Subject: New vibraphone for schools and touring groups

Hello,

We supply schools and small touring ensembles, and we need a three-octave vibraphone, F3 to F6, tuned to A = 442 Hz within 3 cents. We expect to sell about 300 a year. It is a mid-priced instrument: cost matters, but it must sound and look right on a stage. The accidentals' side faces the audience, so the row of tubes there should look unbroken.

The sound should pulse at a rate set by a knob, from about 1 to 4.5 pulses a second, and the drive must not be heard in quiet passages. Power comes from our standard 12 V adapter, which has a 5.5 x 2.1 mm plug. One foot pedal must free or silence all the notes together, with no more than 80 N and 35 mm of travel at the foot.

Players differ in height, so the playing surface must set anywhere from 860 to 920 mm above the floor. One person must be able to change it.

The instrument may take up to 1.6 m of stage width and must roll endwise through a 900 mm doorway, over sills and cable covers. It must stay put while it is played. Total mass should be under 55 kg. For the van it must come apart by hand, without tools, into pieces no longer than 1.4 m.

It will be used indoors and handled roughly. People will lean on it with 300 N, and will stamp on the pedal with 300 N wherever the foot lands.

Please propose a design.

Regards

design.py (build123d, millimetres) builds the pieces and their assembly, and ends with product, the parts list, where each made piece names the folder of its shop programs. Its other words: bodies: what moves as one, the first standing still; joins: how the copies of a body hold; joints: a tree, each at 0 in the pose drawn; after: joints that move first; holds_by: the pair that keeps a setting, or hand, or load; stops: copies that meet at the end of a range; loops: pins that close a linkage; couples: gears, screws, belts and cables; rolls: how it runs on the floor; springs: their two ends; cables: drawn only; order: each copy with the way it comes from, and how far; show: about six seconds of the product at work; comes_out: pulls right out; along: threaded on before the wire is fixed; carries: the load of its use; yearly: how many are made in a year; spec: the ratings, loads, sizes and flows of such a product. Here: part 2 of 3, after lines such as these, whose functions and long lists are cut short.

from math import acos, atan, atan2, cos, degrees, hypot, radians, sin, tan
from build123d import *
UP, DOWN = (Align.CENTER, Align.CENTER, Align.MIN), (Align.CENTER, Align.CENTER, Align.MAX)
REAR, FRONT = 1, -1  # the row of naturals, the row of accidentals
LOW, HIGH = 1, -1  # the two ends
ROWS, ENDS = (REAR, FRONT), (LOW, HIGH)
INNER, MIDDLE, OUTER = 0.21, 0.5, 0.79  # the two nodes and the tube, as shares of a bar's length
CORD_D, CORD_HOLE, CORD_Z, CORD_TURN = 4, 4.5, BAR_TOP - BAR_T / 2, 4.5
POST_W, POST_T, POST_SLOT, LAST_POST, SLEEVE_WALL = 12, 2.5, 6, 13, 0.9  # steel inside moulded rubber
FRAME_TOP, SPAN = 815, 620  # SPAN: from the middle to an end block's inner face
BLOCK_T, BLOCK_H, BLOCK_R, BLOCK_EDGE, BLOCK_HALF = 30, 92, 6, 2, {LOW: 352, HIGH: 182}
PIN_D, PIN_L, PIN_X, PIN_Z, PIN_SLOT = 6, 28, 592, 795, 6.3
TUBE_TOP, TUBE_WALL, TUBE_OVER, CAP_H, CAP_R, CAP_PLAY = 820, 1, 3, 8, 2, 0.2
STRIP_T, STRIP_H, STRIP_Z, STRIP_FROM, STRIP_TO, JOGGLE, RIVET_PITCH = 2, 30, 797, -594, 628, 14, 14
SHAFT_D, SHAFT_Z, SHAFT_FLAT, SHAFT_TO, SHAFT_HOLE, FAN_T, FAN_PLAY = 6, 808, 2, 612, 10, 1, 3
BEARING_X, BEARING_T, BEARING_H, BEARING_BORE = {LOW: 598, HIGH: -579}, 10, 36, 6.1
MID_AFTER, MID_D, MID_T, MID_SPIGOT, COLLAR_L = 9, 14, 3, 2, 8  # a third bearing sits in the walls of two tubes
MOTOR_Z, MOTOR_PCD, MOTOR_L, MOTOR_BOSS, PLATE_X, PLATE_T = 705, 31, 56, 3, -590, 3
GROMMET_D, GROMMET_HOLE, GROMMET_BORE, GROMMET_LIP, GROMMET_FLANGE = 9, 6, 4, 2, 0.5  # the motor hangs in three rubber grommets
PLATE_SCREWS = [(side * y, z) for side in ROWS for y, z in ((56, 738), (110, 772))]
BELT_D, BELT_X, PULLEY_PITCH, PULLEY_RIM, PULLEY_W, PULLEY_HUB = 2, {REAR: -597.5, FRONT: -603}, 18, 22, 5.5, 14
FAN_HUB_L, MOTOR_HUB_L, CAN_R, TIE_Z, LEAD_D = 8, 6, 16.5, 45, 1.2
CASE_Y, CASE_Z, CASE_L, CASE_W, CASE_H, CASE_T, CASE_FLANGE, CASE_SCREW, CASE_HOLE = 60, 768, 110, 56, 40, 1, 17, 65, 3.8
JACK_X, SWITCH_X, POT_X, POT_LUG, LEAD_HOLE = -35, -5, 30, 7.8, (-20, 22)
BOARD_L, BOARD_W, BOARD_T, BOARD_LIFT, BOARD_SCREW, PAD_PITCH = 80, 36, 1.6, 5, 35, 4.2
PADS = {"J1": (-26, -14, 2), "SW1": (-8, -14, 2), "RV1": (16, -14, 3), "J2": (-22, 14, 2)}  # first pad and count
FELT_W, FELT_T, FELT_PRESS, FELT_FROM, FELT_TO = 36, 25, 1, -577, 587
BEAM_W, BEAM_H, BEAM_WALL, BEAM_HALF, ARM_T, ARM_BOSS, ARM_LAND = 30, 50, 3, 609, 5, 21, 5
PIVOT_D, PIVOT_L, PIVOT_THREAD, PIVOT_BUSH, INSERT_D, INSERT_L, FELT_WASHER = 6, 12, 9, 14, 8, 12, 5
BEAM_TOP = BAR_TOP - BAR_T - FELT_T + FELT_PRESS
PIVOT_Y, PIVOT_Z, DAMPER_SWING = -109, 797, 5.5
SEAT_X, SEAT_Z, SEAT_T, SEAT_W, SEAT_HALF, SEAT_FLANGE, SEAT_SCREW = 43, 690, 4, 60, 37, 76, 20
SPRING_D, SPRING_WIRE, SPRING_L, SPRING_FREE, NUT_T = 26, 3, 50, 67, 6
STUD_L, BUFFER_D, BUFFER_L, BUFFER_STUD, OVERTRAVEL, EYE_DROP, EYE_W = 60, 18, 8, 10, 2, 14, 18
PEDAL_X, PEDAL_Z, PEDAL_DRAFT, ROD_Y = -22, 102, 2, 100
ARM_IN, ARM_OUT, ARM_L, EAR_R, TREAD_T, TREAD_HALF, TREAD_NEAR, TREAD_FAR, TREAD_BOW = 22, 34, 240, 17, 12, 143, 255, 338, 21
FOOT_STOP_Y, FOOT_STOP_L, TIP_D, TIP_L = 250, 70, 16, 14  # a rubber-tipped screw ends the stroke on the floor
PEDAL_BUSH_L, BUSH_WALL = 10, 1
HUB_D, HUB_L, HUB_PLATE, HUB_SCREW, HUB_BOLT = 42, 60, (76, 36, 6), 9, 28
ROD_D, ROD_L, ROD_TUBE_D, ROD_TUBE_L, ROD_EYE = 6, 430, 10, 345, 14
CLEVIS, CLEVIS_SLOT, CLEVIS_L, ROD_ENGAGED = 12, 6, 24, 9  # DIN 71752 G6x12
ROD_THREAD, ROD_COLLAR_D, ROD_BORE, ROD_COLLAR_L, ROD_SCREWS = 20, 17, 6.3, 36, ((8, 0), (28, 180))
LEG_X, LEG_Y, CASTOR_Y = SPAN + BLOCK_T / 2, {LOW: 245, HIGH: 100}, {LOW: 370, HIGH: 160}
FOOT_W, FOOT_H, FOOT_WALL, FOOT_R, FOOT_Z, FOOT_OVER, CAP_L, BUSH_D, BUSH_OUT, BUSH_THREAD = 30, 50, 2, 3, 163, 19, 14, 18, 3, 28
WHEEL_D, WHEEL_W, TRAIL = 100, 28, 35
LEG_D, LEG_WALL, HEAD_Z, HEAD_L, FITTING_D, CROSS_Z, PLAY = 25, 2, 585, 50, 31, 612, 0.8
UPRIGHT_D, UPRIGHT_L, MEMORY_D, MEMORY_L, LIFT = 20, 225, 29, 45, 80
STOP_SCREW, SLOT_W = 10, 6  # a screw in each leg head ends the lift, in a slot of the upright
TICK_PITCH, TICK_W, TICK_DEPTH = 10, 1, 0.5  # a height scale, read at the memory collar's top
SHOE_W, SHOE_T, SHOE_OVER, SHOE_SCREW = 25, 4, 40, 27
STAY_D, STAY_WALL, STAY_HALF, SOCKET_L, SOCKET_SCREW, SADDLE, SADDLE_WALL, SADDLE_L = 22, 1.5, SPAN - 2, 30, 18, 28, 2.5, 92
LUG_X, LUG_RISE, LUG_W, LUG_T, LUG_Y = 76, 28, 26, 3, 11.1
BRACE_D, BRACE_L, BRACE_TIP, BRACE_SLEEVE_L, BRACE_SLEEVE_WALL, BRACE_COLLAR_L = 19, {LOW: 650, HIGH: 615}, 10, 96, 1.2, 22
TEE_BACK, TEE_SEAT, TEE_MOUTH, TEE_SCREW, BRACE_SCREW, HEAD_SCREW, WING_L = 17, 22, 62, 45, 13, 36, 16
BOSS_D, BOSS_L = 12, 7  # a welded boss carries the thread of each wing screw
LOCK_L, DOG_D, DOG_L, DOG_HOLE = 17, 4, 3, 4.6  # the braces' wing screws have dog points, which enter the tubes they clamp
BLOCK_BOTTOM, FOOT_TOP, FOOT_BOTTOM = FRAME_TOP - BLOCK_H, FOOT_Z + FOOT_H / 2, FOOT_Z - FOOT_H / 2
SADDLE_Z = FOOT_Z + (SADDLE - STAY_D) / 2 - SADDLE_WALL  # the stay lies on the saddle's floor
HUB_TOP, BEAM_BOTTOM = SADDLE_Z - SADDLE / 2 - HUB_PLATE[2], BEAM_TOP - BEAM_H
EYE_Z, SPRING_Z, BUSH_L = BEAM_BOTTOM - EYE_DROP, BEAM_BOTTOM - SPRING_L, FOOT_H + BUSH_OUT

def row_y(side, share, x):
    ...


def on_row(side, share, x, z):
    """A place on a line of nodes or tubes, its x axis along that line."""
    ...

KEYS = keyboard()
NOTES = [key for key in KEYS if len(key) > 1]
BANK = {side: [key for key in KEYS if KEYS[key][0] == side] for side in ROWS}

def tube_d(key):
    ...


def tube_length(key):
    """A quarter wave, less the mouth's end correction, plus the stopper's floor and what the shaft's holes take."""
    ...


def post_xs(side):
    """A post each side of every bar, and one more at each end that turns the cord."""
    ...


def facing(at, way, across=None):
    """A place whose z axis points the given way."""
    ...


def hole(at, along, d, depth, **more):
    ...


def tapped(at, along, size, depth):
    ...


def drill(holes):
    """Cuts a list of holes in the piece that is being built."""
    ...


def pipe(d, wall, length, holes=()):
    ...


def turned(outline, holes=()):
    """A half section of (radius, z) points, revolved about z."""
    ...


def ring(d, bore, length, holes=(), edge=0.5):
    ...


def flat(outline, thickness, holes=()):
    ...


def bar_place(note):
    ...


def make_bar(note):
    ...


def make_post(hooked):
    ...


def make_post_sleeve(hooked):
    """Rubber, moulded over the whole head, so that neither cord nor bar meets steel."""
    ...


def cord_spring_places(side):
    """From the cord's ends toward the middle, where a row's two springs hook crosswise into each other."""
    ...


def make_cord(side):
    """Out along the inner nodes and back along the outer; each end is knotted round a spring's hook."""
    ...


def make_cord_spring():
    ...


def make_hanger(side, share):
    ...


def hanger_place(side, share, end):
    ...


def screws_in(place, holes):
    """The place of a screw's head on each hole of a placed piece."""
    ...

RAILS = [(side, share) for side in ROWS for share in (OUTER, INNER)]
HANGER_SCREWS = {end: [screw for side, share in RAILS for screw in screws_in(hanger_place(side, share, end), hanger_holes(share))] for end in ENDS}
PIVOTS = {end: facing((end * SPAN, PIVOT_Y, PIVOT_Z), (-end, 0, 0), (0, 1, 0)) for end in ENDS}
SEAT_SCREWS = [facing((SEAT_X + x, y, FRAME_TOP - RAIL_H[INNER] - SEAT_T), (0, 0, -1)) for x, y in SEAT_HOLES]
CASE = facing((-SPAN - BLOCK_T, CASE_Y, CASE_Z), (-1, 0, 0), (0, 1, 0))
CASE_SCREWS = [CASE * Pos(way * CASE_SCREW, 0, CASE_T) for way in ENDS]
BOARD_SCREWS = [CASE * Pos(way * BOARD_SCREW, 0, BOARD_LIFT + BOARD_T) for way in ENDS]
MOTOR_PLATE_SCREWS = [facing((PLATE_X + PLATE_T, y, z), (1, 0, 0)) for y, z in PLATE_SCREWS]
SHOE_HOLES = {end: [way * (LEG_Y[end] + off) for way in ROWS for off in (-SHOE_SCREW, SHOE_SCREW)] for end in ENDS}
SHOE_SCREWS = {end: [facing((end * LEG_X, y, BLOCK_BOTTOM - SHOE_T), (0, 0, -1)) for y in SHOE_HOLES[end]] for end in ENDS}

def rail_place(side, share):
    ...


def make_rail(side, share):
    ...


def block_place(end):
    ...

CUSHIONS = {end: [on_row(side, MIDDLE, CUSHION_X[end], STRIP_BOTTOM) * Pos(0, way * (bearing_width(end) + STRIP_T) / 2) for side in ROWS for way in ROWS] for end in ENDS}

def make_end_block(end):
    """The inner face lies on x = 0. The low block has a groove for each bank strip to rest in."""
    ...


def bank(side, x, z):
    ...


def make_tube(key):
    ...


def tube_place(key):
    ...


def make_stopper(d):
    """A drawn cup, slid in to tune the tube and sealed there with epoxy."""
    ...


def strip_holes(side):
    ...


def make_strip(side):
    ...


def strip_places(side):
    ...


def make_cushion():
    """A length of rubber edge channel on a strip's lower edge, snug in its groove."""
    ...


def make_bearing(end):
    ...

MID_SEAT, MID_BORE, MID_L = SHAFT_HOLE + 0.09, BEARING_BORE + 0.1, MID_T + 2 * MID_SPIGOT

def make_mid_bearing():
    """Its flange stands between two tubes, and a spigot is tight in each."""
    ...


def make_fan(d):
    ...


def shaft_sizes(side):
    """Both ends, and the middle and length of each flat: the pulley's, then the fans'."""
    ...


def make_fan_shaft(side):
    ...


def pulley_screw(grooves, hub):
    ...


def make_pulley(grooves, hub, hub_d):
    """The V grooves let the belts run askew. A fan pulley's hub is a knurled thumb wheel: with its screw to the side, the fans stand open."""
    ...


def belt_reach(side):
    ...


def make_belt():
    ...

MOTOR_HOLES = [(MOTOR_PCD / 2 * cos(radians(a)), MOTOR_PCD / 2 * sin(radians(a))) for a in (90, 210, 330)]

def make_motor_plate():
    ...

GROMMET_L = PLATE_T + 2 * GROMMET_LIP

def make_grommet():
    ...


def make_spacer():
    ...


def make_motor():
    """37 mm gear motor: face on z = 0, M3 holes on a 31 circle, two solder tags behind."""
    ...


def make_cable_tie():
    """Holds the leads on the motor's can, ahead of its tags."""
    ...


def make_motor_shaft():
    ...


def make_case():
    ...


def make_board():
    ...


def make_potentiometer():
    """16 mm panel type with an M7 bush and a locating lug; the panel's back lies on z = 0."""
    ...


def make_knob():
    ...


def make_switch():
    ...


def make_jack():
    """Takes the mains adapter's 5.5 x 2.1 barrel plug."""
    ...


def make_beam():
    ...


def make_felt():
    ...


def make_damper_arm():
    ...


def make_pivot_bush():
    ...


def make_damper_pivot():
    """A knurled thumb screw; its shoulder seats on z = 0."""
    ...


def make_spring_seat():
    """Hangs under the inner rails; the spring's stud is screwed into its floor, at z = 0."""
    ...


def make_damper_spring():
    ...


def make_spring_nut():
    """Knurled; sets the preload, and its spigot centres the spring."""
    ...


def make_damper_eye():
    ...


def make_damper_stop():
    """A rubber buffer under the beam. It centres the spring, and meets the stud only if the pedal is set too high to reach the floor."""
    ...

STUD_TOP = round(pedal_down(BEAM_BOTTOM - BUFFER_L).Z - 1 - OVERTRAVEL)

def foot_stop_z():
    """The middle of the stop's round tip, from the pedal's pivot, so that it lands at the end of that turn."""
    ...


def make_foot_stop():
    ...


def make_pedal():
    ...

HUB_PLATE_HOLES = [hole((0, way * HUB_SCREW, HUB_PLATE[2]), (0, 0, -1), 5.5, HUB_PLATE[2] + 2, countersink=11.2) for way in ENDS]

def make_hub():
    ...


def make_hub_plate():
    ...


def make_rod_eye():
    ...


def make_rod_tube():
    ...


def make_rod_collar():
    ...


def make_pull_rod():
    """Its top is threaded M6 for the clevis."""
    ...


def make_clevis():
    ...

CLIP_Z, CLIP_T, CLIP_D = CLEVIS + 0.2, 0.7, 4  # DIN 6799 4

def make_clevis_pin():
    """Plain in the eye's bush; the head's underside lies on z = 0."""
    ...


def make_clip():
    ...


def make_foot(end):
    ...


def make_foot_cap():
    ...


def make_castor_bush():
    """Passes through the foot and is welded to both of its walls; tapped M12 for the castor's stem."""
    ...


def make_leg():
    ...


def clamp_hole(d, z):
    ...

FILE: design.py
HEAD_HOLES = [*clamp_hole(FITTING_D, HEAD_SCREW), tapped((-FITTING_D / 2, 0, STOP_SCREW), (1, 0, 0), 5, 8)]
MEMORY_HOLES = [tapped((MEMORY_D / 2, 0, MEMORY_L / 2), (-1, 0, 0), 4, 8)]
SOCKET_HOLES, BRACE_COLLAR_HOLES = clamp_hole(FITTING_D, SOCKET_SCREW), clamp_hole(MEMORY_D, BRACE_SCREW)

BOSS_HOLES = [tapped((0, 0, BOSS_L), (0, 0, -1), 6, BOSS_L + 2)]


def make_screw_boss():
    with BuildPart() as boss:
        Cylinder(BOSS_D / 2, BOSS_L, align=UP)
        drill(BOSS_HOLES)
    return boss.part


def make_leg_head():
    return ring(FITTING_D, UPRIGHT_D + PLAY, HEAD_L, HEAD_HOLES)


def make_memory_collar():
    return ring(MEMORY_D, UPRIGHT_D + PLAY, MEMORY_L, MEMORY_HOLES)


def make_stay_socket():
    return ring(FITTING_D, STAY_D + PLAY, SOCKET_L, SOCKET_HOLES)


def make_brace_collar():
    return ring(MEMORY_D, BRACE_D + PLAY, BRACE_COLLAR_L, BRACE_COLLAR_HOLES)


def cross_half(end):
    return LEG_Y[end] - STAY_D / 2 - 1


def cross_vent(end):
    return [hole((cross_half(end) - 30, 0, -STAY_D / 2), (0, 0, 1), 3, 4)]


def make_cross_tube(end):
    """Coped to the two leg heads."""
    with BuildPart() as tube:
        with BuildSketch(Plane.YZ):
            Circle(STAY_D / 2)
            Circle(STAY_D / 2 - STAY_WALL, mode=Mode.SUBTRACT)
        extrude(amount=cross_half(end), both=True)
        with Locations([(way * LEG_Y[end], 0) for way in ROWS]):
            Cylinder(FITTING_D / 2, FITTING_D, mode=Mode.SUBTRACT)
        drill(cross_vent(end))
    return tube.part


TEE_HOLES = [hole((0, FITTING_D / 2, 0), (0, -1, 0), STAY_D + 0.2, FITTING_D + 2), *clamp_hole(FITTING_D, TEE_SCREW)]


def make_brace_tee():
    """The cross tube passes through it at z = 0; the brace's sleeve goes into its mouth."""
    r, bore = FITTING_D / 2, (STAY_D + PLAY) / 2
    return turned([(0, -TEE_BACK), (r - 0.5, -TEE_BACK), (r, 0.5 - TEE_BACK), (r, TEE_MOUTH - 0.5), (r - 0.5, TEE_MOUTH),
                   (bore, TEE_MOUTH), (bore, TEE_SEAT), (0, TEE_SEAT)], TEE_HOLES)


def dog_hole(d, z, way=1):
    """Through one wall of a tube, for a lock screw's point."""
    return [hole((way * d / 2, 0, z), (-way, 0, 0), DOG_HOLE, DOG_L)]


def make_brace_sleeve():
    return pipe(STAY_D, BRACE_SLEEVE_WALL, BRACE_SLEEVE_L, dog_hole(STAY_D, TEE_SCREW - TEE_SEAT))


def brace_holes(end):
    """For the lug's bolt, and for the lock screw in the collar, which faces down at the high end."""
    top, lug = brace_ends(end)
    start = (lug - top).length + BRACE_TIP - BRACE_L[end]
    return [hole((0, BRACE_D / 2, BRACE_L[end] - BRACE_TIP), (0, -1, 0), 6.2, BRACE_D + 2),
            *dog_hole(BRACE_D, TEE_SEAT + BRACE_SLEEVE_L + BRACE_SCREW - start, end)]


def make_brace(end):
    """Ends 15 short of its tee, so that it swings free once the sleeve is slid back."""
    return pipe(BRACE_D, STAY_WALL, BRACE_L[end], brace_holes(end))


def bolt_holes(middle, across):
    return [hole((across / 2, 0, middle + way * HUB_BOLT), (-1, 0, 0), 6.6, across + 2) for way in ENDS]


STAY_HOLES, SADDLE_HOLES = bolt_holes(STAY_HALF + PEDAL_X, STAY_D), bolt_holes(0, SADDLE)


def make_stay():
    return pipe(STAY_D, STAY_WALL, 2 * STAY_HALF, STAY_HOLES)


def make_saddle():
    with BuildPart() as saddle:
        with BuildSketch():
            RectangleRounded(SADDLE, SADDLE, 2 * SADDLE_WALL)
            RectangleRounded(SADDLE - 2 * SADDLE_WALL, SADDLE - 2 * SADDLE_WALL, SADDLE_WALL, mode=Mode.SUBTRACT)
        extrude(amount=SADDLE_L / 2, both=True)
        drill(SADDLE_HOLES)
    return saddle.part


def lug_outline():
    with BuildSketch() as lug:
        SlotCenterPoint((0, -LUG_RISE / 2), (0, 0), LUG_W)
        Circle(3.2, mode=Mode.SUBTRACT)
    return lug.sketch


def make_lug():
    return flat(lug_outline(), LUG_T)


UPRIGHT_Z = BLOCK_BOTTOM - SHOE_T - UPRIGHT_L
SLOT_FROM = HEAD_Z + STOP_SCREW - LIFT - UPRIGHT_Z + (SLOT_W - 5) / 2
TICK_ZS = [HEAD_Z + HEAD_L + MEMORY_L - UPRIGHT_Z - lift for lift in range(0, LIFT + 1, TICK_PITCH)]


def make_upright():
    with BuildPart() as upright:
        add(pipe(UPRIGHT_D, LEG_WALL, UPRIGHT_L))
        with BuildSketch(Plane.YZ), Locations((0, SLOT_FROM + LIFT / 2)):
            SlotCenterToCenter(LIFT, SLOT_W, rotation=90)
        extrude(amount=-UPRIGHT_D, mode=Mode.SUBTRACT)
        with Locations([(-UPRIGHT_D / 2, 0, z) for z in TICK_ZS]):
            Box(2 * TICK_DEPTH, UPRIGHT_D, TICK_W, mode=Mode.SUBTRACT)
    return upright.part


def shoe_outline(end):
    """The flat bar that ties two uprights under an end block."""
    with BuildSketch() as shoe:
        RectangleRounded(SHOE_W, 2 * (LEG_Y[end] + SHOE_OVER), 5)
        with Locations([(0, y) for y in SHOE_HOLES[end]]):
            Circle(2.75, mode=Mode.SUBTRACT)
    return shoe.sketch


def make_shoe(end):
    return flat(shoe_outline(end), SHOE_T)


# Castor, a bought unit; the floor under its M12 stem is the origin

CROWN_Z, STEM_Z = WHEEL_D + 8, FOOT_BOTTOM - BUSH_OUT


def make_castor_stem():
    with BuildPart() as stem:
        add(turned([(0, CROWN_Z - 3), (9, CROWN_Z - 3), (9, CROWN_Z - 0.1), (6, CROWN_Z - 0.1), (6, CROWN_Z + 10), (21, CROWN_Z + 10),
                    (21, CROWN_Z + 15), (15, CROWN_Z + 21), (6, CROWN_Z + 21), (6, STEM_Z + 25), (0, STEM_Z + 25)]))
        with BuildSketch(Plane.XY.offset(STEM_Z)):
            RegularPolygon(9.5, 6, major_radius=False)
        extrude(amount=-7)
    return stem.part


def make_castor_fork(brake=False):
    cheek = WHEEL_W / 2 + 3.5
    with BuildPart() as fork:
        with BuildSketch(Plane.XZ):
            Polygon((-20, CROWN_Z + 5), (-20, CROWN_Z - 3), (TRAIL - 8, WHEEL_D / 2 - 6), (TRAIL + 10, WHEEL_D / 2), (TRAIL - 4, CROWN_Z + 5), align=None)
            with Locations((TRAIL, WHEEL_D / 2)):
                Circle(10.5)
        extrude(amount=cheek, both=True)
        with Locations((0, 0, CROWN_Z)):
            Box(2 * WHEEL_D, WHEEL_W + 1, WHEEL_D, align=DOWN, mode=Mode.SUBTRACT)
            Cylinder(23, 10, align=UP)
            Cylinder(6.05, 10, align=UP, mode=Mode.SUBTRACT)
        with Locations(facing((TRAIL, 0, WHEEL_D / 2), (0, 1, 0))):
            Cylinder(5, 2 * cheek + 5)
        if brake:  # a toe rocker on the far cheek
            with Locations((TRAIL, cheek, WHEEL_D / 2)):
                Box(64, 3, 14, align=(Align.CENTER, Align.MIN, Align.CENTER))
                with Locations([(way * 24, 0, 7) for way in ENDS]):
                    Box(16, 14, 3, align=(Align.CENTER, Align.MIN, Align.MAX))
    return fork.part


def make_castor_wheel():
    with BuildPart() as wheel:
        Cylinder(WHEEL_D / 2, WHEEL_W)
        fillet(wheel.edges().filter_by(GeomType.CIRCLE), 9)
        Cylinder(5.05, WHEEL_W, mode=Mode.SUBTRACT)
    return wheel.part


# Standard parts

def make_screw(d, length, head_d, head_h, point=0):
    """Pan or button head; a tapping screw has a point."""
    tip = [(0, -length), (0.1 * d, -length), (d / 2, point - length)] if point else [(0, -length), (d / 2, -length)]
    return turned([*tip, (d / 2, 0), (head_d / 2, 0), (head_d / 2, 0.5 * head_h), (0.32 * head_d, head_h), (0, head_h)],
                  [hole((0, 0, head_h), (0, 0, -1), 0.6 * d, 0.5 * head_h)])


def make_tapping_screw(d, length):
    return make_screw(d, length, 1.9 * d, 0.83 * d, 0.8 * d)


def make_pin(d, length):
    return turned([(0, 0), (0.4 * d, 0), (d / 2, 0.1 * d), (d / 2, length - 0.1 * d), (0.4 * d, length), (0, length)])


def make_set_screw(d, length):
    with BuildPart() as screw:
        Cylinder(d / 2, length, align=DOWN)
        extrude(Face(Wire.make_polygon([Vector(0.29 * d, 0).rotate(Axis.Z, 60 * k) for k in range(6)])), amount=1.5, dir=(0, 0, -1), mode=Mode.SUBTRACT)
    return screw.part


def make_nut(d, flats, height):
    with BuildPart() as nut:
        with BuildSketch():
            RegularPolygon(flats / 2, 6, major_radius=False)
            Circle(d / 2, mode=Mode.SUBTRACT)
        extrude(amount=height)
    return nut.part


def make_hex_bolt(length):
    with BuildPart() as bolt:
        with BuildSketch():
            RegularPolygon(5, 6, major_radius=False)
        extrude(amount=4)
        Cylinder(3, length, align=DOWN)
    return bolt.part


def make_wing(d, shank=0):
    """A wing nut, or with a shank a wing screw."""
    with BuildPart() as wing:
        with BuildSketch(Plane.XZ) as ears:
            half = [(0.8 * d, 0.4 * d), (1.9 * d, 1.1 * d), (2.5 * d, 2.3 * d), (1.7 * d, 2.6 * d), (0.65 * d, 1.25 * d)]
            Polygon(*half, *[(-x, z) for x, z in reversed(half)], align=None)
            fillet(ears.vertices().filter_by(lambda v: abs(v.X) > d), 0.4 * d)
        extrude(amount=0.2 * d, both=True)
        Cone(d, 0.8 * d, 1.3 * d, align=UP)
        if shank:
            Cylinder(d / 2, shank, align=DOWN)
        else:
            Cylinder(d / 2, 3 * d, align=UP, mode=Mode.SUBTRACT)
    return wing.part


def make_lock_screw():
    """A wing screw with a dog point; its shoulder clamps the tube that the point enters."""
    with BuildPart() as screw:
        add(make_wing(6, LOCK_L))
        Cylinder(DOG_D / 2, LOCK_L + DOG_L, align=DOWN)
    return screw.part


RIVET_GRIP = STRIP_T + TUBE_WALL + 0.2


def make_rivet():
    return turned([(0, 1.8), (1.7, 1.3), (2.6, 0), (1.5, 0), (1.5, -RIVET_GRIP), (2.6, -RIVET_GRIP), (1.7, -RIVET_GRIP - 1.3), (0, -RIVET_GRIP - 1.8)])


def make_flanged_bush(bore, d, length, flange, lip=1):
    return turned([(bore / 2, -lip), (flange / 2, -lip), (flange / 2, 0), (d / 2, 0), (d / 2, length), (bore / 2, length)])


def make_plain_bush(pin, length):
    return pipe(pin + 2 * BUSH_WALL + 0.04, BUSH_WALL - 0.01, length)


# Places

def brace_ends(end):
    return Vector(end * LEG_X, 0, CROSS_Z), Vector(PEDAL_X + end * LUG_X, 0, FOOT_Z + LUG_RISE)


def brace_place(end):
    """At the cross tube, z down the brace, x upward."""
    top, lug = brace_ends(end)
    return facing(top, lug - top, (lug - top).cross(Vector(0, end, 0)) * -1)


def brace_tube_place(end):
    place = brace_place(end)
    return facing(brace_ends(end)[1], way_of(place), way_of(place, (1, 0, 0))) * Pos(0, 0, BRACE_TIP - BRACE_L[end])


def clamp_screw(place, z, grips, length=WING_L):
    """On a fitting's x side, the tip on a tube of diameter `grips`."""
    return place * facing((grips / 2 + length, 0, z), (1, 0, 0), (0, 0, 1))


def along_x(x, y, z, way=1):
    return facing((x, y, z), (way, 0, 0), (0, 1, 0))


def way_of(place, axis=(0, 0, 1)):
    return list((place * Pos(*axis)).position - place.position)


def sized(d, keys=NOTES):
    return [key for key in keys if tube_d(key) == d]


CORNERS = [(end, side) for end in ENDS for side in ROWS]
CASTORS = [Pos(end * LEG_X, side * CASTOR_Y[end]) for end, side in CORNERS]
AXLES = [place * facing((TRAIL, 0, WHEEL_D / 2), (0, 1, 0)) for place in CASTORS]
HEADS = [Pos(end * LEG_X, side * LEG_Y[end], HEAD_Z) for end, side in CORNERS]
MEMORIES = [head * Pos(0, 0, HEAD_L) for head in HEADS]
SOCKETS = [facing((end * SPAN, 0, FOOT_Z), (-end, 0, 0), (0, 0, 1)) for end in ENDS]
BRACES = [brace_place(end) for end in ENDS]
BRACE_COLLARS = [place * Pos(0, 0, TEE_SEAT + BRACE_SLEEVE_L) * Rot(0, 0, turn) for place, turn in zip(BRACES, (0, 180))]
CLAMPS = [(place, z, d, grips) for places, z, d, grips in (
    (HEADS, HEAD_SCREW, FITTING_D, UPRIGHT_D), (SOCKETS, SOCKET_SCREW, FITTING_D, STAY_D),
    (BRACES, TEE_SCREW, FITTING_D, STAY_D), (BRACE_COLLARS, BRACE_SCREW, MEMORY_D, BRACE_D)) for place in places]
LUGS = [Pos(brace_ends(end)[1]) * Rot(90 * side, 0, 0) * Rot(0, 0, 90 - 90 * side) for end, side in CORNERS]
ROD_FOOT, ROD_HEAD = Vector(PEDAL_X, ROD_Y, PEDAL_Z), Vector(PEDAL_X, 0, EYE_Z)

ROD = facing(ROD_FOOT, ROD_HEAD - ROD_FOOT, (1, 0, 0))
ROD_COLLAR, ROD_TOP = ROD * Pos(0, 0, ROD_EYE / 2 + ROD_TUBE_L), ROD * Pos(0, 0, (ROD_HEAD - ROD_FOOT).length)
POST_SPOTS = [(side, share, x, share == INNER and x in post_xs(side)[1:-1]) for side, share in RAILS for x in post_xs(side)]  # the last: is it a hook

POSTS = {hooked: [facing((x - side * POST_T / 2, row_y(side, share, x), FRAME_TOP), (side, 0, 0), (0, side, 0))
                  for side, share, x, hook in POST_SPOTS if hook == hooked] for hooked in (False, True)}
RAIL_PINS = [on_row(*rail, end * PIN_X, PIN_Z) * Rot(90, 0, 0) * Pos(0, 0, -PIN_L / 2) for rail in RAILS for end in ENDS]
CORD_SPRINGS = [place for side in ROWS for place in cord_spring_places(side)]
SHAFTS = [bank(side, 0, SHAFT_Z) for side in ROWS]
ON_SHAFT = facing((0, 0, 0), (1, 0, 0), (0, 0, 1))
PULLEYS = [place * Pos(shaft_sizes(side)[0], 0) * ON_SHAFT for side, place in zip(ROWS, SHAFTS)]
COLLARS = [bank(side, BEARING_X[LOW], SHAFT_Z) * Pos(way * ((BEARING_T + COLLAR_L) / 2 + 0.2) - COLLAR_L / 2, 0) * ON_SHAFT for side in ROWS for way in ENDS]
MOTOR = along_x(PLATE_X + PLATE_T + GROMMET_LIP, 0, MOTOR_Z)
GROMMETS = [MOTOR * Pos(u, v, -GROMMET_L) for u, v in MOTOR_HOLES]
MOTOR_PULLEY = along_x(BELT_X[FRONT] - PULLEY_W / 2, 0, MOTOR_Z)
PANEL = CASE * Pos(0, 0, CASE_H)
CLEVIS_PIN = ROD_TOP * facing((-CLEVIS / 2, 0, 0), (1, 0, 0), (0, 1, 0))
FOOT_STOP = Pos(PEDAL_X, FOOT_STOP_Y, PEDAL_Z)


def stopper_place(key):
    return tube_place(key) * Pos(0, 0, -tube_length(key))


def fan_place(key):
    return bank(*KEYS[key][:2], SHAFT_Z + SHAFT_FLAT)


def mid_bearing_place(side):
    x = sum(KEYS[key][1] for key in BANK[side][MID_AFTER:MID_AFTER + 2]) / 2
    return bank(side, x, SHAFT_Z) * along_x(-MID_L / 2, 0, 0)


def pedal_bush_places(y):
    return [along_x(PEDAL_X + way * (ARM_IN + ARM_OUT) / 2 - PEDAL_BUSH_L / 2, y, PEDAL_Z) for way in ENDS]


def on_strips(side, chosen):
    return [spot for place in strip_places(side) for spot in screws_in(place, strip_holes(side)[chosen])]


def copies(piece, places):
    return [place * piece for place in places]


if __name__ == "__main__":
    assembly = Compound(children=[
        bar_place("F3") * make_bar("F3"),  # Bar F3
        bar_place("Gb3") * make_bar("Gb3"),  # Bar Gb3
        bar_place("G3") * make_bar("G3"),  # Bar G3
        bar_place("Ab3") * make_bar("Ab3"),  # Bar Ab3
        bar_place("A3") * make_bar("A3"),  # Bar A3
        bar_place("Bb3") * make_bar("Bb3"),  # Bar Bb3
        bar_place("B3") * make_bar("B3"),  # Bar B3
        bar_place("C4") * make_bar("C4"),  # Bar C4
        bar_place("Db4") * make_bar("Db4"),  # Bar Db4
        bar_place("D4") * make_bar("D4"),  # Bar D4
        bar_place("Eb4") * make_bar("Eb4"),  # Bar Eb4
        bar_place("E4") * make_bar("E4"),  # Bar E4
        bar_place("F4") * make_bar("F4"),  # Bar F4
        bar_place("Gb4") * make_bar("Gb4"),  # Bar Gb4
        bar_place("G4") * make_bar("G4"),  # Bar G4
        bar_place("Ab4") * make_bar("Ab4"),  # Bar Ab4
        bar_place("A4") * make_bar("A4"),  # Bar A4
        bar_place("Bb4") * make_bar("Bb4"),  # Bar Bb4
        bar_place("B4") * make_bar("B4"),  # Bar B4
        bar_place("C5") * make_bar("C5"),  # Bar C5
        bar_place("Db5") * make_bar("Db5"),  # Bar Db5
        bar_place("D5") * make_bar("D5"),  # Bar D5
        bar_place("Eb5") * make_bar("Eb5"),  # Bar Eb5
        bar_place("E5") * make_bar("E5"),  # Bar E5
        bar_place("F5") * make_bar("F5"),  # Bar F5
        bar_place("Gb5") * make_bar("Gb5"),  # Bar Gb5
        bar_place("G5") * make_bar("G5"),  # Bar G5
        bar_place("Ab5") * make_bar("Ab5"),  # Bar Ab5
        bar_place("A5") * make_bar("A5"),  # Bar A5
        bar_place("Bb5") * make_bar("Bb5"),  # Bar Bb5
        bar_place("B5") * make_bar("B5"),  # Bar B5
        bar_place("C6") * make_bar("C6"),  # Bar C6
        bar_place("Db6") * make_bar("Db6"),  # Bar Db6
        bar_place("D6") * make_bar("D6"),  # Bar D6
        bar_place("Eb6") * make_bar("Eb6"),  # Bar Eb6
        bar_place("E6") * make_bar("E6"),  # Bar E6
        bar_place("F6") * make_bar("F6"),  # Bar F6
        tube_place("F3") * make_tube("F3"),  # Tube F3
        tube_place("Gb3") * make_tube("Gb3"),  # Tube Gb3
        tube_place("G3") * make_tube("G3"),  # Tube G3
        tube_place("Ab3") * make_tube("Ab3"),  # Tube Ab3
        tube_place("A3") * make_tube("A3"),  # Tube A3
        tube_place("Bb3") * make_tube("Bb3"),  # Tube Bb3
        tube_place("B3") * make_tube("B3"),  # Tube B3
        tube_place("A") * make_tube("A"),  # Dummy tube A
        tube_place("C4") * make_tube("C4"),  # Tube C4
        tube_place("Db4") * make_tube("Db4"),  # Tube Db4
        tube_place("D4") * make_tube("D4"),  # Tube D4
        tube_place("Eb4") * make_tube("Eb4"),  # Tube Eb4
        tube_place("E4") * make_tube("E4"),  # Tube E4
        tube_place("B") * make_tube("B"),  # Dummy tube B
        tube_place("F4") * make_tube("F4"),  # Tube F4
        tube_place("Gb4") * make_tube("Gb4"),  # Tube Gb4
        tube_place("G4") * make_tube("G4"),  # Tube G4
        tube_place("Ab4") * make_tube("Ab4"),  # Tube Ab4
        tube_place("A4") * make_tube("A4"),  # Tube A4
        tube_place("Bb4") * make_tube("Bb4"),  # Tube Bb4
        tube_place("B4") * make_tube("B4"),  # Tube B4
        tube_place("C") * make_tube("C"),  # Dummy tube C
        tube_place("C5") * make_tube("C5"),  # Tube C5
        tube_place("Db5") * make_tube("Db5"),  # Tube Db5
        tube_place("D5") * make_tube("D5"),  # Tube D5
        tube_place("Eb5") * make_tube("Eb5"),  # Tube Eb5
        tube_place("E5") * make_tube("E5"),  # Tube E5
        tube_place("D") * make_tube("D"),  # Dummy tube D
        tube_place("F5") * make_tube("F5"),  # Tube F5
        tube_place("Gb5") * make_tube("Gb5"),  # Tube Gb5
        tube_place("G5") * make_tube("G5"),  # Tube G5
        tube_place("Ab5") * make_tube("Ab5"),  # Tube Ab5
        tube_place("A5") * make_tube("A5"),  # Tube A5
        tube_place("Bb5") * make_tube("Bb5"),  # Tube Bb5
        tube_place("B5") * make_tube("B5"),  # Tube B5
        tube_place("E") * make_tube("E"),  # Dummy tube E
        tube_place("C6") * make_tube("C6"),  # Tube C6
        tube_place("Db6") * make_tube("Db6"),  # Tube Db6
        tube_place("D6") * make_tube("D6"),  # Tube D6
        tube_place("Eb6") * make_tube("Eb6"),  # Tube Eb6
        tube_place("E6") * make_tube("E6"),  # Tube E6
        tube_place("F6") * make_tube("F6"),  # Tube F6
        *copies(make_stopper(60), map(stopper_place, sized(60, KEYS))),  # Stopper 60
        *copies(make_stopper(54), map(stopper_place, sized(54, KEYS))),  # Stopper 54
        *copies(make_stopper(48), map(stopper_place, sized(48, KEYS))),  # Stopper 48
        *copies(make_stopper(42), map(stopper_place, sized(42, KEYS))),  # Stopper 42
        *copies(make_fan(60), map(fan_place, sized(60))),  # Fan 60
        *copies(make_fan(54), map(fan_place, sized(54))),  # Fan 54
        *copies(make_fan(48), map(fan_place, sized(48))),  # Fan 48
        *copies(make_fan(42), map(fan_place, sized(42))),  # Fan 42
        *copies(make_cord(REAR), [Pos(0, 0, CORD_Z)]),  # Rear cord
        *copies(make_cord(FRONT), [Pos(0, 0, CORD_Z)]),  # Front cord
        *copies(make_cord_spring(), CORD_SPRINGS),  # Cord spring
        *copies(make_post(False), POSTS[False]),  # Cradle post
        *copies(make_post(True), POSTS[True]),  # Hook post
        *copies(make_post_sleeve(False), POSTS[False]),  # Cradle sleeve
        *copies(make_post_sleeve(True), POSTS[True]),  # Hook sleeve
        block_place(LOW) * make_end_block(LOW),  # Low end block
        block_place(HIGH) * make_end_block(HIGH),  # High end block
        rail_place(REAR, OUTER) * make_rail(REAR, OUTER),  # Rear outer rail
        rail_place(REAR, INNER) * make_rail(REAR, INNER),  # Rear inner rail
        rail_place(FRONT, OUTER) * make_rail(FRONT, OUTER),  # Front outer rail
        rail_place(FRONT, INNER) * make_rail(FRONT, INNER),  # Front inner rail
        *copies(make_pin(PIN_D, PIN_L), RAIL_PINS),  # Rail pin
        *copies(make_hanger(REAR, OUTER), [hanger_place(REAR, OUTER, end) for end in ENDS]),  # Rear outer hanger
        *copies(make_hanger(REAR, INNER), [hanger_place(REAR, INNER, end) for end in ENDS]),  # Rear inner hanger
        *copies(make_hanger(FRONT, OUTER), [hanger_place(FRONT, OUTER, end) for end in ENDS]),  # Front outer hanger
        *copies(make_hanger(FRONT, INNER), [hanger_place(FRONT, INNER, end) for end in ENDS]),  # Front inner hanger
        *copies(make_tapping_screw(4.2, 25), HANGER_SCREWS[LOW] + HANGER_SCREWS[HIGH]),  # Hanger screw
        *copies(make_strip(REAR), strip_places(REAR)),  # Rear strip
        *copies(make_strip(FRONT), strip_places(FRONT)),  # Front strip
        *copies(make_cushion(), CUSHIONS[LOW] + CUSHIONS[HIGH]),  # Bank cushion
        *copies(make_rivet(), [place for side in ROWS for place in on_strips(side, slice(-2))]),  # Rivet
        *copies(make_bearing(LOW), [bank(side, BEARING_X[LOW], STRIP_Z) for side in ROWS]),  # Low bearing
        *copies(make_bearing(HIGH), [bank(side, BEARING_X[HIGH], STRIP_Z) for side in ROWS]),  # High bearing
        *copies(make_mid_bearing(), map(mid_bearing_place, ROWS)),  # Middle bearing
        *copies(make_tapping_screw(3.5, 13), [place for side in ROWS for place in on_strips(side, slice(-2, None))] + CASE_SCREWS),  # Small screw
        SHAFTS[0] * make_fan_shaft(REAR),  # Rear fan shaft
        SHAFTS[1] * make_fan_shaft(FRONT),  # Front fan shaft
        *copies(make_screw(3, 6, 5.6, 2.4), [fan_place(key) * Pos(0, 0, FAN_T) for key in NOTES]),  # Fan screw
        *copies(ring(12, SHAFT_D, COLLAR_L, [hole((6, 0, COLLAR_L / 2), (-1, 0, 0), 4, 6)]), COLLARS),  # Shaft collar
        *copies(make_set_screw(4, 4), [clamp_screw(place, COLLAR_L / 2, SHAFT_D, 4) for place in COLLARS]),  # Collar screw
        *copies(make_pulley(1, FAN_HUB_L, PULLEY_RIM), PULLEYS),  # Fan pulley
        MOTOR_PULLEY * make_pulley(2, MOTOR_HUB_L, PULLEY_HUB),  # Motor pulley
        *copies(make_set_screw(3, 8), [clamp_screw(place, pulley_screw(1, FAN_HUB_L), 2 * SHAFT_FLAT, 8) for place in PULLEYS]),  # Wheel screw
        clamp_screw(MOTOR_PULLEY, pulley_screw(2, MOTOR_HUB_L), SHAFT_D - 1, 5) * make_set_screw(3, 5),  # Pulley screw
        *copies(make_belt(), [facing(Vector(BELT_X[side], 0, MOTOR_Z) + belt_reach(side) / 2, (1, 0, 0), belt_reach(side)) for side in ROWS]),  # Belt
        MOTOR * make_motor(),  # Motor
        MOTOR * make_motor_shaft(),  # Motor shaft
        MOTOR * Pos(0, 0, TIE_Z) * make_cable_tie(),  # Cable tie
        CASE * Pos(*LEAD_HOLE, -BLOCK_T) * make_flanged_bush(2 * LEAD_D - 0.1, 6.3, 10, 9),  # Lead grommet
        along_x(PLATE_X, 0, MOTOR_Z) * make_motor_plate(),  # Motor plate
        *copies(make_grommet(), GROMMETS),  # Motor grommet
        *copies(make_flanged_bush(3.1, GROMMET_BORE, GROMMET_L, GROMMET_D - 1, GROMMET_FLANGE), GROMMETS),  # Grommet sleeve
        *copies(make_screw(3, 12, 5.6, 2.4), [place * Pos(0, 0, -GROMMET_FLANGE) * Rot(180, 0, 0) for place in GROMMETS]),  # Motor screw
        *copies(make_spacer(), [along_x(-SPAN, y, z) for y, z in PLATE_SCREWS]),  # Spacer
        *copies(make_tapping_screw(4.8, 50), MOTOR_PLATE_SCREWS),  # Plate screw
        CASE * make_case(),  # Controller case
        CASE * Pos(0, 0, BOARD_LIFT) * make_board(),  # Speed board
        *copies(pipe(6, 1.4, BOARD_LIFT), [CASE * Pos(way * BOARD_SCREW, 0) for way in ENDS]),  # Board spacer
        *copies(make_tapping_screw(2.9, 19), BOARD_SCREWS),  # Board screw
        PANEL * Pos(JACK_X, 0) * make_jack(),  # Supply socket
        PANEL * Pos(JACK_X, 0, -CASE_T - 4) * make_nut(8, 13, 4),  # Socket nut
        PANEL * Pos(SWITCH_X, 0) * make_switch(),  # Switch
        PANEL * Pos(POT_X, 0, -CASE_T) * make_potentiometer(),  # Potentiometer
        PANEL * Pos(POT_X, 0, -CASE_T - 3.5) * make_pin(6, 21),  # Potentiometer shaft
        PANEL * Pos(POT_X, 0) * make_nut(7, 10, 2),  # Potentiometer nut
        PANEL * Pos(POT_X, 0, 6.5) * make_knob(),  # Speed knob
        Pos(0, 0, BEAM_TOP) * make_beam(),  # Damper beam
        Pos(FELT_FROM, 0, BEAM_TOP) * make_felt(),  # Damper felt
        *copies(make_damper_arm(), [along_x(x, PIVOT_Y, PIVOT_Z) for x in (BEAM_HALF, -BEAM_HALF - ARM_T)]),  # Damper arm
        *copies(make_pivot_bush(), [along_x(end * (BEAM_HALF + ARM_T), PIVOT_Y, PIVOT_Z, -end) for end in ENDS]),  # Pivot bush
        *copies(make_damper_pivot(), PIVOTS.values()),  # Damper pivot
        *copies(ring(INSERT_D, 5, INSERT_L), [place * Pos(0, 0, -INSERT_L) for place in PIVOTS.values()]),  # Pivot insert
        *copies(pipe(16, 4.8, FELT_WASHER), PIVOTS.values()),  # Felt washer
        Pos(SEAT_X, 0, SEAT_Z) * make_spring_seat(),  # Spring seat
        *copies(make_tapping_screw(4.2, 25), SEAT_SCREWS),  # Seat screw
        Pos(SEAT_X, 0, SPRING_Z) * make_damper_spring(),  # Damper spring
        Pos(SEAT_X, 0, SPRING_Z - NUT_T) * make_spring_nut(),  # Spring nut
        Pos(SEAT_X, 0, STUD_TOP - STUD_L) * make_pin(6, STUD_L),  # Spring stud
        along_x(PEDAL_X - ARM_T / 2, 0, EYE_Z) * make_damper_eye(),  # Damper eye
        along_x(PEDAL_X - ARM_T / 2, 0, EYE_Z) * make_plain_bush(ROD_D, ARM_T),  # Eye bush
        Pos(SEAT_X, 0, BEAM_BOTTOM) * make_damper_stop(),  # Damper stop
        *copies(make_nut(6, 10, 5.2), [Pos(SEAT_X, 0, SEAT_Z), ROD_TOP * Pos(0, 0, -CLEVIS_L - 5.2)]),  # Jam nut
        Pos(PEDAL_X, 0, PEDAL_Z) * make_pedal(),  # Pedal
        *copies(make_plain_bush(8, PEDAL_BUSH_L), pedal_bush_places(0)),  # Pedal bush
        *copies(make_plain_bush(6, PEDAL_BUSH_L), pedal_bush_places(ROD_Y)),  # Pin bush
        FOOT_STOP * Pos(0, 0, foot_stop_z()) * make_foot_stop(),  # Floor stop
        FOOT_STOP * Pos(0, 0, -TREAD_T / 2 - 6.8) * make_nut(8, 13, 6.8),  # Stop nut
        Pos(PEDAL_X, 0, HUB_TOP - HUB_L) * make_hub(),  # Hub
        Pos(PEDAL_X, 0, HUB_TOP) * make_hub_plate(),  # Hub plate
        *copies(turned([(0, 0), (5.6, 0), (2.5, -3.1), (2.5, -16), (0, -16)]), screws_in(Pos(PEDAL_X, 0, HUB_TOP), HUB_PLATE_HOLES)),  # Hub screw

        *copies(make_hex_bolt(45), [facing((PEDAL_X + way * HUB_BOLT, 0, HUB_TOP), (0, 0, -1), (0, 1, 0)) for way in ENDS]),  # Hub bolt

        *copies(make_wing(6), [Pos(PEDAL_X + way * HUB_BOLT, 0, SADDLE_Z + SADDLE / 2) for way in ENDS]),  # Wing nut
        along_x(PEDAL_X - 35, 0, PEDAL_Z) * make_pin(8, 70),  # Pedal pivot
        along_x(PEDAL_X - 35, ROD_Y, PEDAL_Z) * make_pin(6, 70),  # Rod pin
        ROD * make_rod_eye(),  # Rod eye
        ROD * Pos(0, 0, ROD_EYE / 2) * make_rod_tube(),  # Rod tube
        ROD_COLLAR * make_rod_collar(),  # Rod collar
        *copies(make_wing(6, WING_L), [clamp_screw(ROD_COLLAR * Rot(0, 0, turn), z, ROD_D) for z, turn in ROD_SCREWS]),  # Rod screw
        ROD_TOP * Pos(0, 0, ROD_ENGAGED - CLEVIS_L) * make_pull_rod(),  # Pull rod
        ROD_TOP * make_clevis(),  # Clevis
        CLEVIS_PIN * make_clevis_pin(),  # Clevis pin
        CLEVIS_PIN * Pos(0, 0, CLIP_Z) * make_clip(),  # Clevis clip
        Pos(PEDAL_X, 0, PEDAL_Z) * clamp_screw(Rot(0, 0, -90), 0, 8, 12) * make_set_screw(6, 12),  # Pivot screw
        clamp_screw(ROD * Rot(0, 0, 90), 0, ROD_D, 4) * make_set_screw(4, 4),  # Pin screw
        *copies(make_nut(6, 10, 7), [LUGS[k] * Pos(0, 0, LUG_Y + LUG_T) for k in (1, 3)]),  # Lock nut
        Pos(LEG_X, 0, FOOT_Z) * make_foot(LOW),  # Low foot
        Pos(-LEG_X, 0, FOOT_Z) * make_foot(HIGH),  # High foot
        *copies(make_foot_cap(), [Location((end * LEG_X, side * (CASTOR_Y[end] + FOOT_OVER), FOOT_Z), (0, 0, 90 - 90 * side)) for end, side in CORNERS]),  # Foot cap
        *copies(make_castor_bush(), [place * Pos(0, 0, FOOT_TOP) * Rot(180, 0, 0) for place in CASTORS]),  # Castor bush
        *copies(make_castor_stem(), CASTORS[1::2]),  # Castor stem
        *copies(make_castor_fork(), CASTORS[1::2]),  # Castor fork
        *copies(make_castor_wheel(), AXLES[1::2]),  # Castor wheel
        *copies(make_castor_stem(), CASTORS[::2]),  # Brake castor stem
        *copies(make_castor_fork(brake=True), CASTORS[::2]),  # Brake castor fork
        *copies(make_castor_wheel(), AXLES[::2]),  # Brake castor wheel
        *copies(make_leg(), [Pos(end * LEG_X, side * LEG_Y[end], FOOT_TOP) for end, side in CORNERS]),  # Leg
        *copies(make_leg_head(), HEADS),  # Leg head
        Location((LEG_X, 0, CROSS_Z), (0, 0, 90)) * make_cross_tube(LOW),  # Low cross tube
        Location((-LEG_X, 0, CROSS_Z), (0, 0, 90)) * make_cross_tube(HIGH),  # High cross tube
        *copies(make_stay_socket(), SOCKETS),  # Stay socket
        Pos(-STAY_HALF, 0, FOOT_Z) * ON_SHAFT * make_stay(),  # Stay
        Pos(PEDAL_X, 0, SADDLE_Z) * ON_SHAFT * make_saddle(),  # Saddle
        *copies(make_lug(), [place * Pos(0, 0, LUG_Y) for place in LUGS]),  # Lug
        *copies(make_screw(6, 40, 10.5, 3.3), [LUGS[k] * Pos(0, 0, LUG_Y + LUG_T) for k in (0, 2)]),  # Brace bolt
        *copies(pipe(12, 2.8, 1.6), [place * Pos(0, 0, BRACE_D / 2) for place in LUGS]),  # Brace washer
        *copies(make_brace_tee(), BRACES),  # Brace tee
        *copies(make_brace_sleeve(), [place * Pos(0, 0, TEE_SEAT) for place in BRACES]),  # Brace sleeve
        *copies(make_brace_collar(), BRACE_COLLARS),  # Brace collar
        brace_tube_place(LOW) * make_brace(LOW),  # Low brace
        brace_tube_place(HIGH) * make_brace(HIGH),  # High brace
        *copies(make_screw_boss(), [clamp_screw(place, z, d, 0) for place, z, d, _ in CLAMPS]),  # Screw boss
        *copies(make_wing(6, WING_L), [clamp_screw(place, z, grips) * Rot(0, 0, 90 * (z == SOCKET_SCREW)) for place, z, _, grips in CLAMPS[:6]]),  # Wing screw
        *copies(make_lock_screw(), [clamp_screw(place, z, grips, LOCK_L) for place, z, _, grips in CLAMPS[6:]]),  # Lock screw
        *copies(make_upright(), [place * Pos(0, 0, UPRIGHT_Z - HEAD_Z) for place in HEADS]),  # Upright
        *copies(make_screw(5, 8, 9.5, 2.75), [place * along_x(-FITTING_D / 2, 0, STOP_SCREW, -1) for place in HEADS]),  # Height stop
        *copies(make_memory_collar(), MEMORIES),  # Memory collar
        *copies(make_set_screw(4, 5), [clamp_screw(place, MEMORY_L / 2, UPRIGHT_D, 5) for place in MEMORIES]),  # Memory screw
        Pos(LEG_X, 0, BLOCK_BOTTOM - SHOE_T) * make_shoe(LOW),  # Low shoe
        Pos(-LEG_X, 0, BLOCK_BOTTOM - SHOE_T) * make_shoe(HIGH),  # High shoe
        *copies(make_tapping_screw(4.8, 32), SHOE_SCREWS[LOW] + SHOE_SCREWS[HIGH]),  # Shoe screw
    ])


# The product

def made(finishes, material, *names):
    return {name: {"folder": name.lower().replace(" ", "_"), "material": material, "finish": finishes} for name in names}


def bought(name, finish=None, material=None, **more):
    return {"bought": name, **({"finish": finish} if finish else {}), **({"material": material} if material else {}), **more}


def thread(male, d, pitch, start, stop):
    return {"male": male, "d": d, "pitch": pitch, "from": start, "to": stop}


def each(name, first, last=None):
    """each("Leg", 4) is Leg-1 to Leg-4; each("Leg", 3, 4) is Leg-3 and Leg-4."""
    return [f"{name}-{k}" for k in (range(1, first + 1) if last is None else range(first, last + 1))]


def put(names, way=None, travel=None, **more):
    return {"put": [names] if isinstance(names, str) else names, **({"from": list(way), "travel": travel} if way else {}), **more}


def group(name, *steps):
    return {"group": name, "steps": list(steps)}


def tube_name(key):
    return f"Tube {key}" if key in NOTES else f"Dummy tube {key}"


def of_size(piece, key):
    return f"{piece} {tube_d(key)}-{sized(tube_d(key), KEYS if piece == 'Stopper' else NOTES).index(key) + 1}"


X, Y, Z, BACK_X, BACK_Y, BELOW = (1, 0, 0), (0, 1, 0), (0, 0, 1), (-1, 0, 0), (0, -1, 0), (0, 0, -1)
ROW_NAME, END_NAME = {REAR: "Rear", FRONT: "Front"}, {LOW: "Low", HIGH: "High"}
ROW_NOTES = {side: [key for key in BANK[side] if key in NOTES] for side in ROWS}
BARS = {side: [f"Bar {note}-1" for note in ROW_NOTES[side]] for side in ROWS}
RAIL_NAME = {(side, share): f"{ROW_NAME[side]} {'outer' if share == OUTER else 'inner'}" for side, share in RAILS}
POST_COPIES = [(f"{kind} post-{k}", f"{kind} sleeve-{k}", rail) for kind, hooked in (("Cradle", False), ("Hook", True))
               for k, rail in enumerate([spot[:2] for spot in POST_SPOTS if spot[3] == hooked], 1)]
STRIPS = each("Rear strip", 2) + each("Front strip", 2)
GOLD, BLACK, STEEL = "#d9ae5c anodised aluminium", "#1d2224 paint", "mild steel S235"
CASTOR, GEAR_MOTOR, POT = "swivel castor 100 mm, M12 stem, 60 kg", "gear motor 37 mm 12 V 5 W 160 rpm", "potentiometer 16 mm 50k linear"


def fans(side):
    return [of_size("Fan", key) for key in ROW_NOTES[side]]


def fan_screws(side):
    return [f"Fan screw-{NOTES.index(key) + 1}" for key in ROW_NOTES[side]]


def shaft_body(n, side):
    return [f"{ROW_NAME[side]} fan shaft-1", *fans(side), *fan_screws(side), f"Fan pulley-{n}", f"Wheel screw-{n}",
            *each("Shaft collar", 2 * n - 1, 2 * n), *each("Collar screw", 2 * n - 1, 2 * n)]


def bank_steps(n, side):
    row, place, count, done = ROW_NAME[side], SHAFTS[n - 1], 2 * len(BANK[side]), 4 * len(BANK[REAR]) * (n - 1)
    left, right, low, high = (way_of(place, way) for way in (Y, BACK_Y, X, BACK_X))
    tubes = [f"{tube_name(key)}-1" for key in BANK[side]]
    pair = tubes[MID_AFTER:MID_AFTER + 2]
    return [group(f"{row} pair", put(pair[0]), put(f"Middle bearing-{n}", high, 10), put(pair[1], high, 10)),
            group(f"{row} bank", put(f"{row} strip-1"), put(f"@{row} pair", right, 20),
                  put([tube for tube in tubes if tube not in pair] + [f"Low bearing-{n}", f"High bearing-{n}"], right, 20),
                  put(f"{row} strip-2", right, 20),
                  put(each("Rivet", done + 1, done + count), left, 10), put(each("Rivet", done + count + 1, done + 2 * count), right, 10),
                  put(each("Small screw", 4 * n - 3, 4 * n - 2), left, 20), put(each("Small screw", 4 * n - 1, 4 * n), right, 20),
                  put([of_size("Stopper", key) for key in BANK[side]], BELOW, 15),
                  put([f"Bank cushion-{2 * n - k}" for k in (1, 0, -3, -4)], BELOW, 15), put(f"Shaft collar-{2 * n}", Z, 40),
                  put(f"{row} fan shaft-1", high, 1250), put(f"Shaft collar-{2 * n - 1}", low, 40), put(f"Fan pulley-{n}", high, 30),
                  put(fans(side), Z, 20), put(fan_screws(side) + each("Collar screw", 2 * n - 1, 2 * n) + [f"Wheel screw-{n}"], Z, 20))]


def boss(k):
    return put(f"Screw boss-{k}", way_of(CLAMPS[k - 1][0], X), 15)


def castor(k, part):
    """The player's two have brakes."""
    return f"{'Brake castor' if k % 2 else 'Castor'} {part}-{(k + 1) // 2}"


def leg_steps(n, end):
    name, a, b, place = END_NAME[end], 2 * n - 1, 2 * n, BRACES[n - 1]
    return [group(f"{name} cross", put(f"{name} cross tube-1"), put(f"Brace tee-{n}", Y, 300), put(f"Leg head-{a}", Y, 20), put(f"Leg head-{b}", BACK_Y, 20),
                  boss(a), boss(b), boss(6 + n)),
            group(f"{name} sleeve", put(f"Brace sleeve-{n}"), put(f"Brace collar-{n}", way_of(place), 20), boss(8 + n)),
            group(f"{name} legs", put(f"{name} foot-1"), put(each("Castor bush", a, b), BELOW, 60), put(f"Stay socket-{n}", (-end, 0, 0), 20), boss(4 + n),
                  put(each("Leg", a, b), Z, 20), put(f"@{name} cross", Z, 20), put(f"Foot cap-{a}", Y, 20), put(f"Foot cap-{b}", BACK_Y, 20),
                  *[put([castor(k, part) for part in ("stem", "fork", "wheel")], BELOW, 40) for k in (a, b)],
                  put(f"@{name} sleeve", way_of(place), 50), put(f"Lock screw-{n}", way_of(place, X), 20), put(f"{name} brace-1", way_of(place), 130))]


def end_steps(n, end, *more):
    """An end block with its hangers and uprights: it stays on its legs for transport."""
    name, a, b, inward = END_NAME[end], 2 * n - 1, 2 * n, (-end, 0, 0)
    return [group(f"{name} uprights", put(f"{name} shoe-1"), put(each("Upright", a, b), BELOW, 20)),
            group(f"{name} end", put(f"{name} end block-1"), put(f"Pivot insert-{n}", inward, 20),
                  put([f"{rail} hanger-{n}" for rail in RAIL_NAME.values()], inward, 20), put(each("Hanger screw", 8 * n - 7, 8 * n), inward, 30),
                  put(f"@{name} uprights", BELOW, 20), put(each("Shoe screw", 4 * n - 3, 4 * n), BELOW, 35),
                  put(each("Memory collar", a, b), BELOW, 230), put(each("Memory screw", a, b), X, 10), *more)]


def rail_steps(n, rail):
    posts = [f"@{post} moulded" for post, _, on in POST_COPIES if on == rail]
    return group(f"{RAIL_NAME[rail]} rail", put(f"{RAIL_NAME[rail]} rail-1"), put(each("Rail pin", 2 * n - 1, 2 * n), way_of(rail_place(*rail), Y), 30), put(posts, Z, 20))


def lead(finish, *points):
    """A wire through places in the controller's case."""
    return {"d": LEAD_D, "finish": f"{finish} plastic", "through": [["frame", list((CASE * Pos(*at)).position), way_of(CASE, way)] for at, way in points]}


def pad(name, k):
    return (PADS[name][0] + k * PAD_PITCH, PADS[name][1], BOARD_LIFT + BOARD_T), Z


def motor_lead(finish, k):
    off = LEAD_D * (k - 0.5)
    x, y = LEAD_HOLE[0] + off, LEAD_HOLE[1]
    wire = lead(finish, pad("J2", k), ((x, y, 4), BELOW), ((x, y, -BLOCK_T - 2), BELOW))
    wire["through"] += [["frame", [-SPAN + 8, CASE_Y + x, MOTOR_Z + 15], list(BELOW)], ["frame", [PLATE_X, CASE_Y + x, MOTOR_Z - 16], list(X)]]
    wire["through"] += [["frame", list((MOTOR * Pos(CAN_R + LEAD_D / 2, off, z)).position), list(X)] for z in (TIE_Z - 3, MOTOR_L + 3)]
    wire["through"].append(["frame", list((MOTOR * Pos(10 - 20 * k, 0, MOTOR_L + 5)).position), list(BACK_X)])
    return wire


def hinge(name, on, moves, place, axis, **more):
    return {"name": name, "type": "hinge", "on": on, "moves": moves, "at": list(place.position), "axis": axis, **more}


FOUR, AT_REST = range(1, 5), {"pedal": 0, "damper": 0}
ROD_TRAVEL = int((ROD_HEAD + Vector(0, 0, LIFT) - ROD_FOOT).length - (ROD_HEAD - ROD_FOOT).length)
LOCKED = {"height": 0, "rod length": 0}  # their wing screws are tight while the instrument is played
